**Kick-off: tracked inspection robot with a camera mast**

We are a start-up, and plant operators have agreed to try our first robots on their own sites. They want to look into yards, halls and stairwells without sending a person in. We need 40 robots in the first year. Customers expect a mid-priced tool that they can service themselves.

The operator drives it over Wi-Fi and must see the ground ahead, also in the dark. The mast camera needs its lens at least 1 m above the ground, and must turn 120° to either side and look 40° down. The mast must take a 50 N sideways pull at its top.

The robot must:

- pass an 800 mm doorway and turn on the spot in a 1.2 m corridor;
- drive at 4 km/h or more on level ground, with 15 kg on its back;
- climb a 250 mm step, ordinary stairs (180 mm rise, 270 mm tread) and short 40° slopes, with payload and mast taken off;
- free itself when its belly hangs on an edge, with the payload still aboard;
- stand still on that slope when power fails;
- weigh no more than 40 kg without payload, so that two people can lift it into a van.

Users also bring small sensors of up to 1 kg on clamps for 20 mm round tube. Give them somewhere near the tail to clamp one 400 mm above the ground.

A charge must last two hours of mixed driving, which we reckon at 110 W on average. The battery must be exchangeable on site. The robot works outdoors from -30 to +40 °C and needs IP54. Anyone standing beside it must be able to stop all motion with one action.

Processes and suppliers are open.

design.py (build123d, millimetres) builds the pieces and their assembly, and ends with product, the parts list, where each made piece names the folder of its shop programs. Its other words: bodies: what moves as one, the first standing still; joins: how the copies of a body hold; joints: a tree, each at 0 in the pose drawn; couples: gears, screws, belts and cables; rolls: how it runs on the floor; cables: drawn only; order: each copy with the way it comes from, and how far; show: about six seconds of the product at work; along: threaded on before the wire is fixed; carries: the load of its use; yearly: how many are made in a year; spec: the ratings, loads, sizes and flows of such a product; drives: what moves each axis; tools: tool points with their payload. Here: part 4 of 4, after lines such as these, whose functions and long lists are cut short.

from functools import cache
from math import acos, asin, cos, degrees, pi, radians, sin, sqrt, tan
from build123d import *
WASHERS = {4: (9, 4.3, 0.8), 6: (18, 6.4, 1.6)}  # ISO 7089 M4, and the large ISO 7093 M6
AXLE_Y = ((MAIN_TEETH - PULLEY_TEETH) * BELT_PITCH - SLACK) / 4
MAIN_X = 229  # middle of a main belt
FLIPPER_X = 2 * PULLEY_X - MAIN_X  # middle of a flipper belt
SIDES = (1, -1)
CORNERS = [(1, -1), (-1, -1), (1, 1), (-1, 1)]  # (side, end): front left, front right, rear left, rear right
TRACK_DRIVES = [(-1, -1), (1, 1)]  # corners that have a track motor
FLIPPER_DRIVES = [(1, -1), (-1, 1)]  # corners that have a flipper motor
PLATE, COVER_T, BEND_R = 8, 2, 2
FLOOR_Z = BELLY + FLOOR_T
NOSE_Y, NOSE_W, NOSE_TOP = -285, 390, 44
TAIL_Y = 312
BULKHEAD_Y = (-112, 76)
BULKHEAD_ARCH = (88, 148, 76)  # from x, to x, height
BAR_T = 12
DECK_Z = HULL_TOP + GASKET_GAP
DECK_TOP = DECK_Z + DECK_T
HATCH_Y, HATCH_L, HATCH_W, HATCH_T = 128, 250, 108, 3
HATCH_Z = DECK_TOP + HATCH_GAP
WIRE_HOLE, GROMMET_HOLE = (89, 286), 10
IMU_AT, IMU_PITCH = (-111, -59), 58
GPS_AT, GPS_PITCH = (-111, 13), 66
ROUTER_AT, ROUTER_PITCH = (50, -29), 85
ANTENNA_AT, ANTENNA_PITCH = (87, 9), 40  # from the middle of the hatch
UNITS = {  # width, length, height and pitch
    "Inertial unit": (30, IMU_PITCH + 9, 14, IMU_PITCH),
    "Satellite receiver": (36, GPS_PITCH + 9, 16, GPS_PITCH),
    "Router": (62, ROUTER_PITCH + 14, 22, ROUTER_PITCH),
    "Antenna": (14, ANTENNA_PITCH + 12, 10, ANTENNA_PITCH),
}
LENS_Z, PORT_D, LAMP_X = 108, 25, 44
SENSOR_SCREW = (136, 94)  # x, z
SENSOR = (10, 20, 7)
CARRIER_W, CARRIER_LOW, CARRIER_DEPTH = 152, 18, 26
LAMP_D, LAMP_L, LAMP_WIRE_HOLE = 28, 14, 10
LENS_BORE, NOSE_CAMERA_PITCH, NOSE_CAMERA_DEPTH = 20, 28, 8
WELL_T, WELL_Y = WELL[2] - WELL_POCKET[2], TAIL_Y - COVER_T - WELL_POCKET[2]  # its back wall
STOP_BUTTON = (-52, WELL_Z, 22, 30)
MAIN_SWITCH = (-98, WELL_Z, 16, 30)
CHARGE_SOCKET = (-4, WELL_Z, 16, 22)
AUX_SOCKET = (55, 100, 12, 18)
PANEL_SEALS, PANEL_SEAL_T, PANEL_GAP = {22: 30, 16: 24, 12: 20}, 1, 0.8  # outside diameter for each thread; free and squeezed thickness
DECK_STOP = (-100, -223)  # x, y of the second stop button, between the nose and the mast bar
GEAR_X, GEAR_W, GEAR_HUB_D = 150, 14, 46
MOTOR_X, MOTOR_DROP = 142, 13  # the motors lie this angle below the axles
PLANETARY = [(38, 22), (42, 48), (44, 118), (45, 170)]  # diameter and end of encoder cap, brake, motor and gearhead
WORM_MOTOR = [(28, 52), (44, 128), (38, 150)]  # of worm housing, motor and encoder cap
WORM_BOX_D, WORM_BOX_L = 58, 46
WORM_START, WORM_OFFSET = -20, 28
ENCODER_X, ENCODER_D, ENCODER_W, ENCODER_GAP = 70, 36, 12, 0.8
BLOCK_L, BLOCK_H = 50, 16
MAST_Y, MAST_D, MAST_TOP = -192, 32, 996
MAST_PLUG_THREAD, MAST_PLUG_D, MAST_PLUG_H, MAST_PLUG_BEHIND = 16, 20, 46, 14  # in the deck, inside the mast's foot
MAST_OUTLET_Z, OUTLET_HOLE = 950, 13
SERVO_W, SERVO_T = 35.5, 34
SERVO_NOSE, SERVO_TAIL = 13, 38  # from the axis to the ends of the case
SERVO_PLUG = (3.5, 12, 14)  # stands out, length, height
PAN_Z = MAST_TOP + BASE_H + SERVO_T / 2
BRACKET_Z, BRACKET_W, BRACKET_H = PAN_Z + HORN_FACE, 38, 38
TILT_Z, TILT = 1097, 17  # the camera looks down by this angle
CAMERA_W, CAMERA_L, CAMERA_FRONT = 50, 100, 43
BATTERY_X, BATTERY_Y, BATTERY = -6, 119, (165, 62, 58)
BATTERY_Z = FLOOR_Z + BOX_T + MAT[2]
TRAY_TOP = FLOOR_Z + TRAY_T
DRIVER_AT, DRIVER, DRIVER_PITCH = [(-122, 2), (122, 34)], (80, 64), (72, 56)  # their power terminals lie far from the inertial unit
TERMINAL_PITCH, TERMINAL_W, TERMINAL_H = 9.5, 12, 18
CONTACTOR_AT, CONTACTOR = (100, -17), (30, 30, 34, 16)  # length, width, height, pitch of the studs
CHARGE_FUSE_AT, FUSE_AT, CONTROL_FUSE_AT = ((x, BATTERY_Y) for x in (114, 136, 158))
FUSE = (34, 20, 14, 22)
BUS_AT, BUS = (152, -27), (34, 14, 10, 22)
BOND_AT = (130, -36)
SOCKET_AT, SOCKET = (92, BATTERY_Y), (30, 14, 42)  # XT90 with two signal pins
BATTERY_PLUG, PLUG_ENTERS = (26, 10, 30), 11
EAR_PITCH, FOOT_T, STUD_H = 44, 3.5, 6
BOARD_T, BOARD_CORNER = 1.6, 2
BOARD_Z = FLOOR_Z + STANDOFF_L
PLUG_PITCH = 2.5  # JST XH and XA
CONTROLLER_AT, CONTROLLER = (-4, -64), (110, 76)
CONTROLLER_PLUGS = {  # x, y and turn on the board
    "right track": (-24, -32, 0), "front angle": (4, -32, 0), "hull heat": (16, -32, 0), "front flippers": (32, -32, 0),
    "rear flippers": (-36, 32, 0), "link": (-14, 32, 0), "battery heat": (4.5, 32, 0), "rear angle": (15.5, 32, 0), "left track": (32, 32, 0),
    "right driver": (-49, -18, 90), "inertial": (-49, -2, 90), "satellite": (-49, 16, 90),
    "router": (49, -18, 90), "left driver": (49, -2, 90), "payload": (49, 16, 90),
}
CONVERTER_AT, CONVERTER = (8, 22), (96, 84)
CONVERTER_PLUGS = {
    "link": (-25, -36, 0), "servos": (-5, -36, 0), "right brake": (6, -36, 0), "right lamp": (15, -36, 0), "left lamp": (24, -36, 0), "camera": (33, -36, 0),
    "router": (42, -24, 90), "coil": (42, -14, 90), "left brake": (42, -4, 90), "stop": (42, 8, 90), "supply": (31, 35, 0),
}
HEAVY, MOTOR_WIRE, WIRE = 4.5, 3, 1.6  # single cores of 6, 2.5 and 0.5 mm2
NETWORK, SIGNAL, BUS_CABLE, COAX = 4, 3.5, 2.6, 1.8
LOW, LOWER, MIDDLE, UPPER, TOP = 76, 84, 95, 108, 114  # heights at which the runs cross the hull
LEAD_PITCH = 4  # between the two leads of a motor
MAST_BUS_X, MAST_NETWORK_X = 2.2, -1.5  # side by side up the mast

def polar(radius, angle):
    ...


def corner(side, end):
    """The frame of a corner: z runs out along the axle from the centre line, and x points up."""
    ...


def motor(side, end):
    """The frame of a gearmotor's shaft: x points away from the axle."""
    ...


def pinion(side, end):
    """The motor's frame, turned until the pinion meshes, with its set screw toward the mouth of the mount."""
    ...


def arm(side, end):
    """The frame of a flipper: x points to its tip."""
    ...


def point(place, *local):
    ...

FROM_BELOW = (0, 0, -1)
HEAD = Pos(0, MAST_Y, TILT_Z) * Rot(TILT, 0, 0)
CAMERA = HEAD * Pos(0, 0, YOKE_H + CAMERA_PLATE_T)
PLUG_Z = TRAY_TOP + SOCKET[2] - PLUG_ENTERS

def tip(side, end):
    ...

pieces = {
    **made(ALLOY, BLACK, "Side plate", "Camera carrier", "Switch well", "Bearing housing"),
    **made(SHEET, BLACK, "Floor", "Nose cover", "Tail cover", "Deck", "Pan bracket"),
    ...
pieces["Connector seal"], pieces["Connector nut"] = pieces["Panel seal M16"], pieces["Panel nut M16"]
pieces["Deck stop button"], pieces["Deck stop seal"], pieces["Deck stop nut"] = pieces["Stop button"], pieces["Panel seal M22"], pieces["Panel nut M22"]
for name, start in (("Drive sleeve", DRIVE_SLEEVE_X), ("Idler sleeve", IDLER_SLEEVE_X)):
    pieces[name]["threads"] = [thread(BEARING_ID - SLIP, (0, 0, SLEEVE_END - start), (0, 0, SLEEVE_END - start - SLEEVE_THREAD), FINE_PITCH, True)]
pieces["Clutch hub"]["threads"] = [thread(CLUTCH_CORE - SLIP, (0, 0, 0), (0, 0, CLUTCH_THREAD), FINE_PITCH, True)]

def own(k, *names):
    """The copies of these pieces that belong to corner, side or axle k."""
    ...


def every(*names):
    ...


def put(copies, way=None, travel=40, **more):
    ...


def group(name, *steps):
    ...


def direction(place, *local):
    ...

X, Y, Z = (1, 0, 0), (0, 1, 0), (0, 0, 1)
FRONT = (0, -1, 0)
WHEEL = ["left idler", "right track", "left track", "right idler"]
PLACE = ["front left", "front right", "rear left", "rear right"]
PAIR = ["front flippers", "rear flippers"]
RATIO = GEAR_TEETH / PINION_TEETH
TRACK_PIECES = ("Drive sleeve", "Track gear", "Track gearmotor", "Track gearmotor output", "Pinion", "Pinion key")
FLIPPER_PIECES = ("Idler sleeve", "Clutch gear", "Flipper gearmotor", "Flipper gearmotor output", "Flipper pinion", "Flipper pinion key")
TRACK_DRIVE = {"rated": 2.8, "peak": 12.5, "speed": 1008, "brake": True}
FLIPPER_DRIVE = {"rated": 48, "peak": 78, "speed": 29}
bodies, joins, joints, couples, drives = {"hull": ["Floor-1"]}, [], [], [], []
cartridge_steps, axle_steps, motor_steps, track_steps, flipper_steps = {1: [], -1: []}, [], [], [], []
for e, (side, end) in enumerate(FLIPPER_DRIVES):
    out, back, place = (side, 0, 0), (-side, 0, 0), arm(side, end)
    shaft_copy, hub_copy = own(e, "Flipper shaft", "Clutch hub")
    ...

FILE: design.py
for k, (side, end) in enumerate(CORNERS):
    e, driven = k // 2, (side, end) in TRACK_DRIVES
    out, back, wheel, rotor, roller = (side, 0, 0), (-side, 0, 0), f"{PLACE[k]} wheel", f"{PLACE[k]} pinion", f"{PLACE[k]} tip"
    sleeve, gear, case, output, pinion_copy, key_copy = own(e, *(TRACK_PIECES if driven else FLIPPER_PIECES))
    outer, inner, pulleys, washers = (own(k, name) for name in ("Axle bearing outer", "Axle bearing inner", "Track pulley", "Thrust washer"))
    bushes = (own(len(CORNERS) + e, "Shaft bush") if driven else own(e, "Clutch bush")) + own(k, "Shaft bush")
    tip_outer, tip_inner, tip_screws, cams = (own(k, name) for name in ("Tip bearing outer", "Tip bearing inner", "Tip screw, thread lock", "Tension cam"))
    housing_copy, roller_copy, axle_copy = own(k, "Bearing housing", "Tip pulley", "Tip axle")
    moved = WHEEL[k] if driven else PAIR[e]

    bodies[wheel] = [sleeve, *inner, *bushes, *pulleys, *washers, *own(k, "Bearing spacer", "Seal ring", "Shaft seal", "Pulley key", "Hub spring", "Sleeve locknut")] + own(e, "Track gear", "Gear key") * driven
    bodies[rotor] = [output, pinion_copy, key_copy, *own(k, "Pinion set screw, thread lock")]
    bodies[roller] = [roller_copy, *tip_outer]
    bodies[PAIR[e]] += tip_inner + own(k, "Shaft circlip", "Hub key", "Flipper hub", "Hub cap", "Hub cap screw, thread lock", "Outer plate", "Inner plate", "Outer plate screw, thread lock", "Inner plate screw, thread lock", "Flipper spacer", "Tip axle", "Tip ring", "Tip spacer", "Tip screw, thread lock", "Tension cam", "Outer stop pin", "Inner stop pin", "Flipper belt")
    joins += [[copy, sleeve, "press"] for copy in bushes + inner + own(k, "Shaft seal")] + [[*own(k, "Axle seal"), housing_copy, "press"]]
    joins += [[*own(k, "Seal ring"), sleeve, "glue"]]  # retaining compound, so that no water creeps under it
    joins += [[copy, roller_copy, "press"] for copy in tip_outer] + [[copy, f"Side plate-{1 if side > 0 else 2}", "press"] for copy in own(k, "Mount dowel", "Floor dowel")]
    joins += [[*own(k, f"{plate} stop pin", f"{plate} plate"), "press"] for plate in ("Outer", "Inner")]
    joints += [
        {"name": WHEEL[k], "type": "hinge", "on": "hull", "moves": wheel, "at": point(corner(side, end), 0, 0, MAIN_X), "axis": X},
        {"name": rotor, "type": "hinge", "on": "hull", "moves": rotor, "at": point(motor(side, end), 0, 0, GEAR_X), "axis": X if driven else [end, 0, 0]},
        {"name": roller, "type": "hinge", "on": PAIR[e], "moves": roller, "at": point(tip(side, end), 0, 0, FLIPPER_X), "axis": X},
    ]
    couples += [{"follows": rotor, "drive": moved, "ratio": -RATIO, "between": [pinion_copy, gear]}]
    if driven:
        couples += [{"follows": WHEEL[k ^ 2], "drive": WHEEL[k], "between": [own(k ^ 2, "Track pulley")[0], pulleys[0]], "belt": f"Main belt-{1 if side > 0 else 2}"}]
    couples += [{"follows": roller, "drive": WHEEL[k], "between": [roller_copy, pulleys[1]], "belt": f"Flipper belt-{k + 1}"}]
    drives += [{"joint": moved, "by": [case, output], **(TRACK_DRIVE if driven else FLIPPER_DRIVE)}]

    cartridge_steps[side] += [
        put(own(k, "Floor dowel"), FROM_BELOW), put([housing_copy], out), put(own(k, "Housing screw"), out, 70), put([outer[0], inner[0]], out, 70),
        put(own(k, "Outer spacer"), out, 60), put(own(k, "Bearing spacer"), out, 60), put([outer[1], inner[1]], out), put(own(k, "Housing circlip"), out),
        group(
            f"{PLACE[k]} sleeve", put([sleeve]), put(bushes[:1], back), put(bushes[1:], out), put(own(k, "Shaft seal"), out),
            *[put(own(e, "Gear key"), Z), put([gear], out, 170)] * driven,
        ),
        put([f"@{PLACE[k]} sleeve"], back, 170),  # pressed in against a tube on the outer bearing's inner ring
        put(own(k, "Seal ring"), out, 100), put(own(k, "Axle seal"), out, 100),
    ]
    motor_steps += [
        group(
            f"{PLACE[k]} drive", put([case, output]), put(own(k, "Motor mount"), out, 50), put(own(k, "Motor screw, thread lock"), out, 50),
            put([key_copy], path=[direction(pinion(side, end), 5, 0, 0), [side * 40, 0, 0]]), put([pinion_copy], out, 50), put(own(k, "Pinion set screw, thread lock"), direction(pinion(side, end), 1, 0, 0), 8),
        ),
        put([f"@{PLACE[k]} drive"], path=[direction(motor(side, end), 20, 0, 0), [0, 0, -120]]), put(own(k, "Mount dowel"), out, 70), put(own(k, "Mount screw"), out, 70),
    ]
    track_steps += [put(washers[:1], out, 130), put(own(k, "Pulley key"), Z)]
    flipper_steps += [
        put(pulleys[1:], out, 100), put(washers[1:], out, 70), put(own(k, "Hub spring"), out, 70), put(own(k, "Sleeve locknut"), out, 70),
        group(
            f"{PLACE[k]} roller", put([roller_copy]), put([tip_outer[0], tip_inner[0]], back), put(own(k, "Tip spacer"), out, 60), put([tip_outer[1], tip_inner[1]], out),
            put([axle_copy], out, 70),
        ),
        group(f"{PLACE[k]} fork", put(own(k, "Inner plate")), put(own(k, "Inner stop pin"), back)),
        group(
            f"{PLACE[k]} flipper", put(own(k, "Outer plate")), put(own(k, "Outer stop pin"), out), put(own(k, "Flipper hub"), back), put(own(k, "Flipper spacer"), back), put(own(k, "Outer plate screw, thread lock"), out),
            put([f"@{PLACE[k]} roller"], back), put(cams[:1], out), put(tip_screws[:1], out),
            put(own(k, "Tip ring"), back), put([f"@{PLACE[k]} fork"], back), put(own(k, "Inner plate screw, thread lock"), back), put(cams[1:], back), put(tip_screws[1:], back),
        ),
        put(own(k, "Shaft circlip"), out), put(own(k, "Hub key"), direction(arm(side, end), 1, 0, 0), 10), put([f"@{PLACE[k]} flipper"], out, 90),
        put(own(k, "Hub cap"), out), put(own(k, "Hub cap screw, thread lock"), out), put(own(k, "Flipper belt"), in_place="wound"),  # endless: worked over the pulleys with the tip axle backed off
    ]

for s, side in enumerate(SIDES):
    cartridge_steps[side] += [put(own(s, "Runner post"), (side, 0, 0)), put(own(s, "Runner post screw"), (-side, 0, 0))]
    track_steps += [  # the endless belt is laid round its loose pulleys and runner, and goes on with them
        group(f"track {s + 1}", put([own(k, "Track pulley")[0] for k in (s, s + 2)] + own(s, "Track runner")), put(own(s, "Main belt"), in_place="wound")),
        put([f"@track {s + 1}"], (side, 0, 0), 160), put(own(s, "Runner washer"), (side, 0, 0)), put(own(s, "Runner screw, thread lock"), (side, 0, 0)),
    ]

bodies["pan"] = every("Pan servo horn", "Pan bracket", "Pan horn screw, thread lock", "Tilt servo", "Tilt servo socket", "Tilt servo screw, thread lock")
bodies["tilt"] = every("Tilt servo horn", "Tilt yoke", "Tilt horn screw, thread lock", "Camera plate", "Yoke screw, thread lock", "Camera screw, thread lock", "Head camera", "Head camera front", "Head camera lens")
joints += [  # the controller's limits
    {"name": "pan", "type": "hinge", "on": "hull", "moves": "pan", "at": [0, MAST_Y, BRACKET_Z], "axis": Z, "range": [-150, 150]},
    {"name": "tilt", "type": "hinge", "on": "pan", "moves": "tilt", "at": [0, MAST_Y, TILT_Z], "axis": X, "range": [-90 - TILT, 45 - TILT]},
]
drives += [{"joint": joint, "by": every(f"{name} servo", f"{name} servo horn"), "rated": 0.5, "peak": 2.5, "speed": 60} for joint, name in (("pan", "Pan"), ("tilt", "Tilt"))]
# Clinched: the sheet flows into a groove of the shank, which is not drawn
joins += [[copy, "Deck-1", "press"] for copy in every("Hatch nut")] + [[copy, "Battery tray-1", "press"] for copy in every("Tray nut")] + [[copy, "Electronics tray-1", "press"] for copy in every("Standoff")]
joins += [["Mast-1", "Mast flange-1", "weld"], ["Post-1", "Post flange-1", "weld"], ["Post plug-1", "Post-1", "weld"]]  # TIG, polished afterwards
SEAMS = [(plate, other) for plate in ("Side plate-1", "Side plate-2") for other in ("Floor-1", "Nose cover-1", "Tail cover-1")]
SEAMS += [seam for sill, cover in (("Sill-1", "Nose cover-1"), ("Sill-2", "Tail cover-1")) for seam in ((sill, "Floor-1"), (cover, "Floor-1"), (sill, cover))]
SEAMS += [("Camera carrier-1", "Nose cover-1"), ("Switch well-1", "Tail cover-1"), ("Temperature sensor-1", "Nose cover-1"), ("Mast flange-1", "Deck-1"), ("Post flange-1", "Deck-1"), ("Head base-1", "Mast-1")]
SEAMS += [(copy, "Deck-1") for copy in every("Lashing eye")]
SEAMS += [(f"Bearing housing-{k + 1}", f"Side plate-{k % 2 + 1}") for k in range(len(CORNERS))]
BEDDED = {  # what passes through the hull's skin, and goes in wet
    "Floor-1": every("Floor screw", "Sill screw", "Tray screw"),
    **{f"Side plate-{s + 1}": own(s, "Frame screw", "Runner post") + own(s, "Mount screw") + own(s + 2, "Mount screw") for s in range(len(SIDES))},
    **{f"Bearing housing-{k + 1}": own(k, "Housing screw") for k in range(len(CORNERS))},
    "Nose cover-1": own(0, "Cover screw", "Cover foot screw", "Nose top screw", "Carrier screw"),
    "Tail cover-1": own(1, "Cover screw", "Cover foot screw"),
    "Camera carrier-1": every("Lamp"),
    "Deck-1": every("Module screw"),
    "Hatch-1": every("Antenna screw"),
}
SEAMS += [(copy, wall) for wall, copies in BEDDED.items() for copy in copies]
joins += [[*seam, "glue"] for seam in SEAMS]  # screws hold these; the glue is a sealant that can be parted
joins += [["Window-1", "Camera carrier-1", "glue"], ["Deck gasket-1", "Deck-1", "glue"], ["Hatch gasket-1", "Hatch-1", "glue"]]  # silicone; the foam is self-adhesive
joins += [[copy, "Battery tray-1", "glue"] for copy in every("Battery mat", "Battery pad")] + [["Battery strap-1", "Battery-1", "tie"], ["Battery strap-1", "Battery tray-1", "tie"]]
joins += [["Lifting ribbon-1", "Battery-1", "glue"], ["Battery plug-1", "Battery socket-1", "press"]]  # the ribbon is taped on

order = [
    put(["Side plate-2"]), *cartridge_steps[-1], *axle_steps,
    group("left side", put(["Side plate-1"]), *cartridge_steps[1]), put(["@left side"], X, 220),
    put(every("Bulkhead", "Deck lug", "Mast bar", "Post bar"), Z, 100),
    put(own(0, "Frame screw"), X, 70), put(own(1, "Frame screw"), (-1, 0, 0), 70),  # drawn tight once the floor sits on its pins
    *motor_steps,
    group(
        "electronics", put(every("Electronics tray")), put(every("Standoff"), FROM_BELOW),
        put(every("Motor driver", "Contactor", "Fuse", "Control fuse", "Charge fuse", "Battery socket", "Bus bar", "Bond washer", "Controller board", "Converter board"), Z),
        put(every("Equipment screw", "Board screw", "Bond screw"), Z),
    ),
    group("battery bay", put(every("Battery tray")), put(every("Tray nut"), Z), put(every("Battery mat"), Z), put(every("Battery pad"), Z)),
    group(
        "floor", put(every("Floor")), put(every("Sill", "Encoder block"), Z), put(every("Sill screw"), FROM_BELOW), put(every("Encoder head"), Z), put(every("Encoder screw"), Z),
        put(["@electronics"], Z), put(["@battery bay"], Z), put(every("Tray screw"), FROM_BELOW),
    ),
    put(["@floor"], FROM_BELOW, 120), put(every("Floor screw"), FROM_BELOW),
    group("nose camera", put(every("Camera carrier")), put(every("Window", "Lamp"), FRONT), put(every("Nose camera"), Y), put(every("Nose camera screw"), Y)),
    group("nose", put(every("Nose cover")), put(["@nose camera"], Y, 60), put(every("Temperature sensor"), Y), put(every("Carrier screw"), FRONT)),
    put(["@nose"], FRONT, 60), put(own(0, "Cover screw", "Cover foot screw"), FRONT), put(every("Nose top screw"), Z),
    group(
        "tail", put(every("Tail cover")), put(every("Switch well"), FRONT), put(every("Well screw"), Y), put(every("Panel seal M22", "Panel seal M16", "Panel seal M12"), Y),
        put(every("Stop button", "Main switch", "Charge socket", "Auxiliary socket", "Vent"), Y, 60),
        put(every("Panel nut M22", "Panel nut M16", "Panel nut M12"), FRONT, 60),
    ),
    put(["@tail"], Y, 80), put(own(1, "Cover screw", "Cover foot screw"), Y),
    *track_steps, *flipper_steps,
    group(
        "deck", put(every("Deck")), put(every("Hatch nut"), FROM_BELOW), put(every("Deck grommet"), Z), put(every("Deck gasket", "Inertial unit", "Satellite receiver", "Router"), FROM_BELOW), put(every("Module screw"), Z),
        put(every("Connector seal", "Deck stop seal"), Z), put(every("Mast connector", "Deck stop button"), Z), put(every("Connector nut", "Deck stop nut"), FROM_BELOW),
    ),
    put(["@deck"], Z, 80), put(every("Deck screw seal"), Z), put(every("Deck screw, thread lock"), Z),
    put(every("Lashing eye"), Z), put(every("Lashing screw seal"), Z), put(every("Lashing screw, thread lock"), Z),
    group("post", put(every("Post flange")), put(every("Post"), Z), put(every("Post plug"), Z)), put(["@post"], Z), put(every("Post screw seal"), Z), put(every("Post screw, thread lock"), Z),
    group("mast", put(every("Mast flange")), put(every("Mast"), Z), put(every("Mast grommet"), Y)), put(["@mast"], Z, 70), put(every("Mast screw seal"), Z), put(every("Mast screw, thread lock"), Z),
    group(
        "camera", put(every("Camera plate")), put(every("Tilt yoke"), direction(HEAD, 0, 0, -1)), put(every("Yoke screw, thread lock"), direction(HEAD, 0, 0, -1), 60),
        put(every("Head camera", "Head camera front", "Head camera lens"), direction(HEAD, 0, 0, 1)), put(every("Camera screw, thread lock"), direction(HEAD, 0, 0, -1)),
    ),
    group(
        "head", put(every("Head base")), put(every("Pan servo", "Pan servo horn"), Z), put(every("Pan servo screw, thread lock"), FROM_BELOW), put(every("Pan bracket"), Z), put(every("Pan horn screw, thread lock"), Z, 50),
        put(every("Tilt servo", "Tilt servo socket", "Tilt servo horn"), Z), put(every("Tilt servo screw, thread lock")[:4], X), put(every("Tilt servo screw, thread lock")[4:], (-1, 0, 0)),
        put(["@camera"], direction(HEAD, 0, 0, 1)), put(every("Tilt horn screw, thread lock")[:4], X), put(every("Tilt horn screw, thread lock")[4:], (-1, 0, 0)),
    ),
    put(["@head"], Z), put(every("Head screw, thread lock")[:1], FRONT), put(every("Head screw, thread lock")[1:], Y),
    group("pack", put(every("Battery")), put(every("Lifting ribbon"), in_place="tied")), put(["@pack"], Z, 110), put(every("Battery plug"), Z, 70),
    put(every("Battery strap"), in_place="tied"),  # it lies open in the tray from when that is built, and is closed here
    group("hatch", put(every("Hatch")), put(every("Hatch gasket", "Antenna"), FROM_BELOW), put(every("Antenna screw"), Z)),
    put(["@hatch"], Z), put(every("Hatch sleeve"), Z), put(every("Hatch washer"), Z), put(every("Hatch screw"), Z),
]

# Leads end in plugs or ring lugs, are sleeved and tied where they pass the bulkheads, and have slack for lifting deck, hatch and mast.
# Supply and motor leads are twisted in pairs. Only the runs are drawn


def lead(diameter, colour, *corners, bend=3.5):
    """A cable in the hull that runs from corner to corner; bend: the radius at the corners, in diameters."""
    corners = [Vector(*c) for c in corners]
    ways = [(b - a).normalized() for a, b in zip(corners, corners[1:])]
    stops = [(corners[0], ways[0])]
    for at, before, after in zip(corners[1:], ways, ways[1:]):
        reach = bend * diameter * tan(radians(before.get_angle(after) / 2))
        stops += [(at - before * reach, before), (at + after * reach, after)]
    stops += [(corners[-1], ways[-1])]
    return {"d": diameter, "finish": f"{colour} plastic", "through": [["hull", [round(v, 2) for v in at], [round(v, 3) for v in way]] for at, way in stops]}


def run(start, z, *points):
    """The corners of a run that leaves a terminal upright, keeps this height until a point names another, and comes upright to the last one."""
    *via, end = points
    corners = [start, (*start[:2], z)]
    for at in via:
        corners.append((*at, corners[-1][2])[:3])
    return corners + down_to(end, corners[-1][2])


def board_pin(centre, place, pin):
    x, y = polar(PLUG_PITCH * pin, place[2])
    return centre[0] + place[0] + x, centre[1] + place[1] + y, BOARD_Z + BOARD_T


def controller(name, pin=0):
    return board_pin(CONTROLLER_AT, CONTROLLER_PLUGS[name], pin)


def converter(name, pin=0):
    return board_pin(CONVERTER_AT, CONVERTER_PLUGS[name], pin)


def driver_terminal(side, number, signal=False):
    """Terminals 0 to 5 of the power block, from the middle of the hull outward: track, supply, flippers."""
    x, y = DRIVER_AT[side > 0]
    return x + side * (number - 2.5) * TERMINAL_PITCH, y + side * (1 if signal else -1) * (DRIVER[1] - TERMINAL_W) / 2, TRAY_TOP + TERMINAL_H


def stud(at, size, way, turn=90):
    x, y = polar(way * size[3] / 2, turn)
    return at[0] + x, at[1] + y, TRAY_TOP + size[2] + STUD_H


def link(a, b):
    """A straight link between the sides of two studs that stand in a row along x."""
    return lead(HEAVY, "red", (a[0] + 3, a[1], a[2] - STUD_H / 2), (b[0] - 3, b[1], b[2] - STUD_H / 2))


def port(name, at, x=0, y=0, top=DECK_Z):
    """A socket in the underside of a module."""
    return at[0] + x, at[1] + y, top - UNITS[name][2]


def battery_lead(x, y, pin, z):
    """From the top of the pack to its plug."""
    return run((BATTERY_X + x, BATTERY_Y + y, BATTERY_Z + BATTERY[2]), z, (SOCKET_AT[0], SOCKET_AT[1] + pin, PLUG_Z + BATTERY_PLUG[2]))


def track_lead(side, end, step, number=0):
    """Where a lead leaves the top of a track motor; step: 0 encoder and thermistor, 1 brake, 2 motor."""
    diameter, start = PLANETARY[step][0], PLANETARY[step - 1][1] if step else 0
    x, y, z = point(motor(side, end), 0, 0, MOTOR_X - PLANETARY[-1][1] + start + 10 + LEAD_PITCH * number)
    return x, y, z + diameter / 2


def flipper_lead(side, end, number):
    return point(motor(side, end), WORM_START + WORM_MOTOR[-1][1] - 4 - LEAD_PITCH * number, WORM_OFFSET + WORM_MOTOR[-1][0] / 2, MOTOR_X - WORM_BOX_L / 2)


def tail_lead(fitting, shift, z):
    """From the back of a switch or socket in the well, up to this height behind the rear shaft."""
    x, y, at = fitting[0] + shift, WELL_Y - fitting[3], fitting[1]
    return [(x, y, at), (x, y - 8, at), (x, y - 8, z)]


def lane(x, z, start=BATTERY_Y + 45):
    """Forward past the battery, and through an arch of the rear bulkhead."""
    return [(x, start, z), (x, BULKHEAD_Y[1] - 16, z)]


def down_to(end, z):
    return [(*end[:2], z), end]


def to_the_mast(x):
    return [(x, MAST_Y + 50, UPPER - 4), (x, MAST_Y, UPPER - 4), (x, MAST_Y, DECK_TOP - MAST_PLUG_BEHIND)]


def up_the_mast(x, *outside):
    return [(x, MAST_Y, DECK_TOP + PANEL_GAP + MAST_PLUG_H), (x, MAST_Y, MAST_OUTLET_Z), *outside]


def onward(cable, *stops):
    """Carries a cable on over the joints: (body, point, direction)."""
    return {**cable, "through": cable["through"] + [[body, list(at), list(way)] for body, at, way in stops]}


FRONT_BAY, ARCH_X = BULKHEAD_Y[0] + 14, BULKHEAD_ARCH[0] + 5
POLES = [(-0.5, "red"), (0.5, "black")]
UNFUSED, FUSED, SWITCHED = stud(FUSE_AT, FUSE, 1), stud(FUSE_AT, FUSE, -1), stud(CONTACTOR_AT, CONTACTOR, -1, 0)
RETURN, GROUND = stud(BUS_AT, BUS, 1), stud(BUS_AT, BUS, -1)
SOCKET_FRONT, SOCKET_Z = SOCKET_AT[1] - SOCKET[0] / 2, LOWER + 1
ANTENNA = (ANTENNA_AT[0], HATCH_Y + ANTENNA_AT[1])
SERVO_BACK, NOSE_CAMERA_BACK, ENCODER_LEAD_Z = MAST_Y + SERVO_TAIL, NOSE_Y + COVER_T + CARRIER_DEPTH + NOSE_CAMERA_DEPTH, FLOOR_Z + BLOCK_H + 6
SERVO_SIDE = SERVO_W / 2 + SERVO_PLUG[0]
PAYLOAD_LOOP = [(*WIRE_HOLE, TOP), (*WIRE_HOLE, 172), (68, 312, 198), (52, 338, 172), (AUX_SOCKET[0], 345, AUX_SOCKET[1]), (AUX_SOCKET[0], TAIL_Y + 10, AUX_SOCKET[1])]

# Rails
#   22.2 V from the battery's plug, behind the 40 A fuse: through the contactor to both motor drivers, and through a 5 A fuse and the main switch to the converter board.
#   The charge socket feeds the same rail through a 5 A fuse of its own; the pack's board balances the cells. The hull is bonded to minus on 6 mm2.
#   12 V, 3 A, from the converter board: router with the head camera, nose camera, lamps, contactor coil and both brakes, 1.8 A in all.
#   12 V, 3 A, from a second stage of that board: the two servos, 2.8 A when both stall.
#   5 V, 3 A, from the converter board: controller board, and from there encoders, inertial unit, satellite receiver and payload lead.
# Motors, on 2.5 mm2
#   Right driver: right track and rear flippers. Left driver: left track and front flippers.
#   The drivers limit a track to 13 A, of its motor's 16 A, and a flipper to 4.5 A, and report each current on their serial line; the controller stops a motor whose winding reaches 120 C.
#   Pan and tilt servo: one three-core bus from the converter board, through the mast's connector. The worms hold the flippers; there is no fan.
# Inputs of the controller board
#   Four motor encoders with their thermistors, two ring encoders, battery and hull thermistor, inertial unit, satellite receiver and the router's serial port, each on its own plug.
# Plugs
#   Converter board: supply JST VH 2, servos VH 3, lamps XA 2, contactor coil XA 3, both stop buttons XA 4, brakes Micro-Fit 2, router and nose camera XH 2, link XH 9.
#   Controller board, all XH: thermistors 2, ring encoders 3, serial ports 4, motor encoders 5, link 9. On each board, like plugs have like pins.
# Stop
#   Two stop buttons, joined in series on the converter board, feed the contactor's coil and both track brakes, and enable the servos' stage: either one, pressed, cuts all six drives, and the springs set the brakes.
#   The brakes return through the coil's switch, so they set whenever the contactor drops: also if the link is silent for 0.5 s, or the supply fails. They set at rest too.
cables = [
    # Supply
    *[lead(HEAVY, colour, *battery_lead(62, -28 * pin, -12 * pin, DECK_Z - 7.8)) for pin, colour in POLES],
    lead(BUS_CABLE, "grey", *battery_lead(74, 14, 0, TOP + 7)),
    lead(HEAVY, "red", (SOCKET_AT[0] + SOCKET[1] / 2, UNFUSED[1], SOCKET_Z), *down_to(UNFUSED, SOCKET_Z)),
    lead(HEAVY, "black", *[(ARCH_X + 2, y, SOCKET_Z) for y in (SOCKET_FRONT, BULKHEAD_Y[1] + 10)], (RETURN[0] + 4, BULKHEAD_Y[1] - 30, SOCKET_Z), *down_to(RETURN, SOCKET_Z)),
    lead(BUS_CABLE, "grey", *[(ARCH_X - 2, y, LOW) for y in (SOCKET_FRONT, BULKHEAD_Y[1] - 10)], *down_to(controller("battery heat"), LOW)),
    lead(HEAVY, "red", *run(FUSED, TOP - 2, (FUSED[0], BULKHEAD_Y[1] - 30), stud(CONTACTOR_AT, CONTACTOR, 1, 0))),
    link(stud(CHARGE_FUSE_AT, FUSE, -1), FUSED),
    link(FUSED, stud(CONTROL_FUSE_AT, FUSE, -1)),
    lead(HEAVY, "red", *run(SWITCHED, UPPER - 3, driver_terminal(1, 2))),
    lead(HEAVY, "black", *run(GROUND, LOWER + 3, driver_terminal(1, 3))),
    lead(HEAVY, "red", *run(SWITCHED, UPPER - 3, (62, -8), (20, 38, MIDDLE - 2), (-80, 38), driver_terminal(-1, 2))),
    lead(HEAVY, "black", *run(GROUND, LOWER + 4, (80, -38), (20, 38), (-105, 39), driver_terminal(-1, 3))),
    lead(HEAVY, "green", *run(RETURN, LOWER - 4, (*BOND_AT, TRAY_TOP + WASHERS[4][2] + 4)), bend=3),
    lead(WIRE, "red", *tail_lead(MAIN_SWITCH, -2, TOP + 5), *[(FUSED[0], y, TOP + 5) for y in (AXLE_Y + 10, BATTERY_Y + 45)], *down_to(stud(CONTROL_FUSE_AT, FUSE, 1), TOP + 5)),
    lead(WIRE, "red", *tail_lead(MAIN_SWITCH, 2, TOP - 2), *lane(-ARCH_X - 3, TOP - 2), *down_to(converter("supply", -0.8), UPPER)),
    lead(WIRE, "black", *run(RETURN, LOW + 2, (RETURN[0] + 8, 42), (70, 42), converter("supply", 0.8))),
    lead(WIRE, "red", *tail_lead(CHARGE_SOCKET, -2, UPPER), (CHARGE_FUSE_AT[0], AXLE_Y - 20, UPPER - 7), *[(CHARGE_FUSE_AT[0], BATTERY_Y + 32, z) for z in (UPPER - 7, LOW)], *down_to(stud(CHARGE_FUSE_AT, FUSE, 1), LOW)),
    lead(WIRE, "black", *tail_lead(CHARGE_SOCKET, 2, UPPER + 2), (FUSED[0] + 4, AXLE_Y - 15, UPPER), *lane(FUSED[0] + 4, UPPER - 4), *down_to(RETURN, MIDDLE + 5)),
    *[lead(WIRE, "yellow", *tail_lead(STOP_BUTTON, 8 * pin, TOP + 2 * pin), *lane(2 * pin - ARCH_X, TOP + 2 * pin, AXLE_Y - 25), *down_to(converter("stop", 3 * pin), UPPER - 6 + 2 * pin)) for pin, _ in POLES],
    *[
        lead(WIRE, "yellow", *[(DECK_STOP[0] + 8 * pin, DECK_STOP[1], z) for z in (DECK_TOP - STOP_BUTTON[3], UPPER - 7)], *[(4 * pin - 65, y, level) for y in (-150, -85)], (8, -70, level), *down_to(converter("stop", pin), level))
        for pin, _ in POLES for level in [UPPER - 1 + 2 * pin]
    ],
    *[lead(WIRE, colour, *[(CONTACTOR_AT[0] - CONTACTOR[0] / 2 - x, CONTACTOR_AT[1] + 8 + 4 * pin, LOW - 4) for x in (0, 6)], *down_to(converter("coil", 2 * pin), LOW - 4)) for pin, colour in POLES],
    lead(WIRE, "grey", *run(converter("link"), LOW - 4, controller("link"))),  # a flat cable
    # Motors, brakes and encoders
    *[
        lead(MOTOR_WIRE, colour, *run(track_lead(-1, -1, 2, k), TOP + 2, (-8 - shift, FRONT_BAY - 20), (-8 - shift, -20, UPPER), (-40, 26 - shift, LOW + 2 + shift), driver_terminal(-1, k)))
        for k, (_, colour) in enumerate(POLES) for shift in [LEAD_PITCH * k]
    ],
    *[
        lead(MOTOR_WIRE, colour, *run(track_lead(1, 1, 2, k), UPPER + 1, (60, AXLE_Y - 60 + shift), *lane(ARCH_X + 31 + shift, UPPER - 4, BATTERY_Y + 45 + shift), driver_terminal(1, k)))
        for k, (_, colour) in enumerate(POLES) for shift in [LEAD_PITCH * k]
    ],
    *[lead(MOTOR_WIRE, colour, *run(flipper_lead(*c, k), UPPER + 2, driver_terminal(c[0], 4 + k))) for c in FLIPPER_DRIVES for k, (_, colour) in enumerate(POLES)],
    lead(BUS_CABLE, "black", *run(track_lead(-1, -1, 1), UPPER, (-10, FRONT_BAY - 30), (6, -60, LOWER), converter("right brake"))),
    lead(BUS_CABLE, "black", *run(track_lead(1, 1, 1), TOP, *lane(ARCH_X + 16, TOP - 4), (75, 30, LOWER - 2), converter("left brake"))),
    lead(SIGNAL, "grey", *run(track_lead(-1, -1, 0), TOP - 2, controller("right track"))),
    lead(SIGNAL, "grey", *run(track_lead(1, 1, 0), TOP + 4, (80, BATTERY_Y + 60), *lane(ARCH_X + 20, TOP - 4, BATTERY_Y + 48), (70, 0, LOWER - 4), controller("left track"))),
    lead(SIGNAL, "grey", *run(flipper_lead(1, -1, 2), UPPER + 1, controller("front flippers"))),
    lead(SIGNAL, "grey", *run(flipper_lead(-1, 1, 2), UPPER + 1, (-75, 25), controller("rear flippers"))),
    lead(SIGNAL, "grey", *[(x, -AXLE_Y, ENCODER_LEAD_Z) for x in (ENCODER_X - BAR_T / 2, ENCODER_X - 24)], (ENCODER_X - 24, FRONT_BAY - 50, LOW), *down_to(controller("front angle"), LOW)),
    lead(
        SIGNAL, "grey", *[(x, AXLE_Y, ENCODER_LEAD_Z) for x in (BAR_T / 2 - ENCODER_X, 22 - ENCODER_X)], (22 - ENCODER_X, AXLE_Y - 30, ENCODER_LEAD_Z),
        *lane(-ARCH_X, UPPER - 4), (-30, -45, MIDDLE), *down_to(controller("rear angle"), MIDDLE),
    ),
    lead(SIGNAL, "grey", *run(controller("right driver"), LOWER - 4, driver_terminal(-1, 0, signal=True))),
    lead(SIGNAL, "grey", *run(controller("left driver"), LOWER - 4, (64, -45), (64, 50), driver_terminal(1, 0, signal=True))),
    # Modules
    lead(SIGNAL, "grey", *run(controller("inertial"), MIDDLE, port("Inertial unit", IMU_AT))),
    lead(SIGNAL, "grey", *run(controller("satellite"), MIDDLE + 4, port("Satellite receiver", GPS_AT, y=-20))),
    lead(SIGNAL, "grey", *run(controller("router"), LOWER, port("Router", ROUTER_AT, 22, -30))),
    *[lead(WIRE, colour, *run(converter("router", pin), LOWER, port("Router", ROUTER_AT, 20 + 4 * pin, 10))) for pin, colour in POLES],
    lead(COAX, "black", *run(port("Antenna", ANTENNA, y=16, top=HATCH_Z), TOP, *lane(ARCH_X + 12, TOP, BATTERY_Y + 25), (ARCH_X, 30, UPPER - 2), port("Router", ROUTER_AT, 22, 40))),
    lead(COAX, "black", *run(port("Antenna", ANTENNA, y=10, top=HATCH_Z), TOP, *lane(ARCH_X + 9, TOP, BATTERY_Y + 21), (0, 50, UPPER + 2), port("Satellite receiver", GPS_AT, 8, 22))),
    # Nose
    lead(NETWORK, "blue", *[(0, y, TOP - 1) for y in (NOSE_CAMERA_BACK, -AXLE_Y)], (28, MAST_Y, TOP - 1), (36, FRONT_BAY - 30, MIDDLE), *down_to(port("Router", ROUTER_AT, -10, -35), MIDDLE)),
    *[
        lead(WIRE, colour, *[(4 * pin + 6, y, LENS_Z - 3) for y in (NOSE_CAMERA_BACK, -AXLE_Y + 5)], (ENCODER_X - 14 + 4 * pin, MAST_Y + 30, MIDDLE + 3), (ENCODER_X - 14 + 4 * pin, FRONT_BAY, LOW + 2), *down_to(converter("camera", pin), LOW + 2))
        for pin, colour in POLES
    ],
    *[
        lead(WIRE, colour, *[(side * LAMP_X + 4 * pin, y, LENS_Z) for y in (NOSE_Y + COVER_T + LAMP_L, MAST_Y + 40)], (side * LAMP_X + 4 * pin, FRONT_BAY, LOWER - 4), *down_to(converter(name, pin), LOWER - 4))
        for side, name in ((1, "left lamp"), (-1, "right lamp")) for pin, colour in POLES
    ],
    lead(SIGNAL, "grey", *[(SENSOR_SCREW[0] - x, NOSE_Y + COVER_T + SENSOR[2] / 2, SENSOR_SCREW[1] + 6) for x in (SENSOR[0] / 2, 35)], (ENCODER_X + 15, -AXLE_Y - 12, TOP - 2), (ENCODER_X - 15, FRONT_BAY - 40, MIDDLE + 5), *down_to(controller("hull heat"), MIDDLE - 5)),
    # Mast and head
    lead(BUS_CABLE, "black", *down_to(converter("servos"), MIDDLE - 6)[::-1], (MAST_BUS_X, FRONT_BAY, MIDDLE - 6), *to_the_mast(MAST_BUS_X)),
    lead(NETWORK, "black", *down_to(port("Router", ROUTER_AT, -22, -25), MIDDLE)[::-1], (MAST_NETWORK_X, FRONT_BAY, MIDDLE), *to_the_mast(MAST_NETWORK_X)),
    lead(BUS_CABLE, "black", *up_the_mast(MAST_BUS_X, (MAST_BUS_X, MAST_Y + 32, MAST_OUTLET_Z), (-12, SERVO_BACK + 10, MAST_OUTLET_Z + 25), (-SERVO_SIDE + 1.5, SERVO_BACK + 10, PAN_Z), (-SERVO_SIDE + 1.5, MAST_Y + SERVO_PLUG[1], PAN_Z))),
    onward(
        lead(BUS_CABLE, "black", *[(SERVO_SIDE + x, MAST_Y + SERVO_PLUG[1] / 2, PAN_Z) for x in (0, 2)]),
        ("hull", (SERVO_SIDE + 11, MAST_Y + 20, PAN_Z), Y), ("hull", (SERVO_SIDE + 11, MAST_Y + 34, PAN_Z + 11), Z),  # slack for the whole pan
        ("pan", (SERVO_SIDE + 11, MAST_Y + 20, BRACKET_Z + 1), FRONT), ("pan", (SERVO_SIDE + 10, MAST_Y - 10, BRACKET_Z + 2), (-0.2, -1, 0.2)), ("pan", (8, MAST_Y - 32, BRACKET_Z + 11), (-1, 0, 0.3)), ("pan", (-4, MAST_Y - SERVO_W / 2, TILT_Z - SERVO_TAIL + 4), Y),
    ),
    onward(
        lead(NETWORK, "black", *up_the_mast(MAST_NETWORK_X, (MAST_NETWORK_X, MAST_Y + 26, MAST_OUTLET_Z))),
        ("pan", (-24, MAST_Y + 85, BRACKET_Z), Z), ("tilt", point(CAMERA, -10, CAMERA_L - CAMERA_FRONT, CAMERA_W / 4), direction(CAMERA, 0, -1, 0)),
    ),
    # The payload lead comes up through the deck; its plug is parked on the tail
    *[
        lead(
            WIRE, colour, *down_to(controller("payload", -pin), MIDDLE + 3)[::-1], (78 + x, 0, MIDDLE + 3),
            *lane(ARCH_X + 26 + x, TOP + 1, AXLE_Y - 25)[::-1], (WIRE_HOLE[0] + x, WIRE_HOLE[1] - 30, TOP), *[(px + x, py, pz) for px, py, pz in PAYLOAD_LOOP], bend=7,
        )
        for pin, colour in zip((-1.5, -0.5, 0.5, 1.5), ("red", "black", "yellow", "blue")) for x in [pin * WIRE]
    ],
]

product = {
    "name": "Tracked inspection robot with four flippers and a camera mast",
    "yearly": 40,
    "pieces": pieces,
    "bodies": bodies,
    "joins": joins,
    "joints": joints,
    "couples": couples,
    "drives": drives,
    "rolls": {"along": FRONT, "wheels": [[WHEEL[k], f"Track pulley-{2 * k + 1}"] for k in range(len(CORNERS))]},
    "tools": [{"on": "Deck-1", "at": [0, 0, DECK_TOP], "payload_kg": 15}],
    "carries": [{"on": ["Deck-1"], "newtons": 150}],
    "cables": cables,
    "order": order,
    "show": [
        {"move": {"front flippers": 40, "rear flippers": 25, "tilt": -TILT}, "seconds": 1},
        {"move": {"roll": 500}, "seconds": 1.5},
        {"move": {"pan": 80, "tilt": -50}, "seconds": 1.2},
        {"move": {"pan": -80, "tilt": 20, "front flippers": 100}, "seconds": 1.8},
        {"move": {"pan": 0, "tilt": 0, "front flippers": 0, "rear flippers": 0}, "seconds": 1.5},
    ],
    "spec": {"grams": 32500, "size": [700, 1000, 1205], "volts": 22.2, "watts": 110, "run_hours": 2, "ip": 54, "use": "vehicle, outdoor", "celsius": [-30, 40]},
}
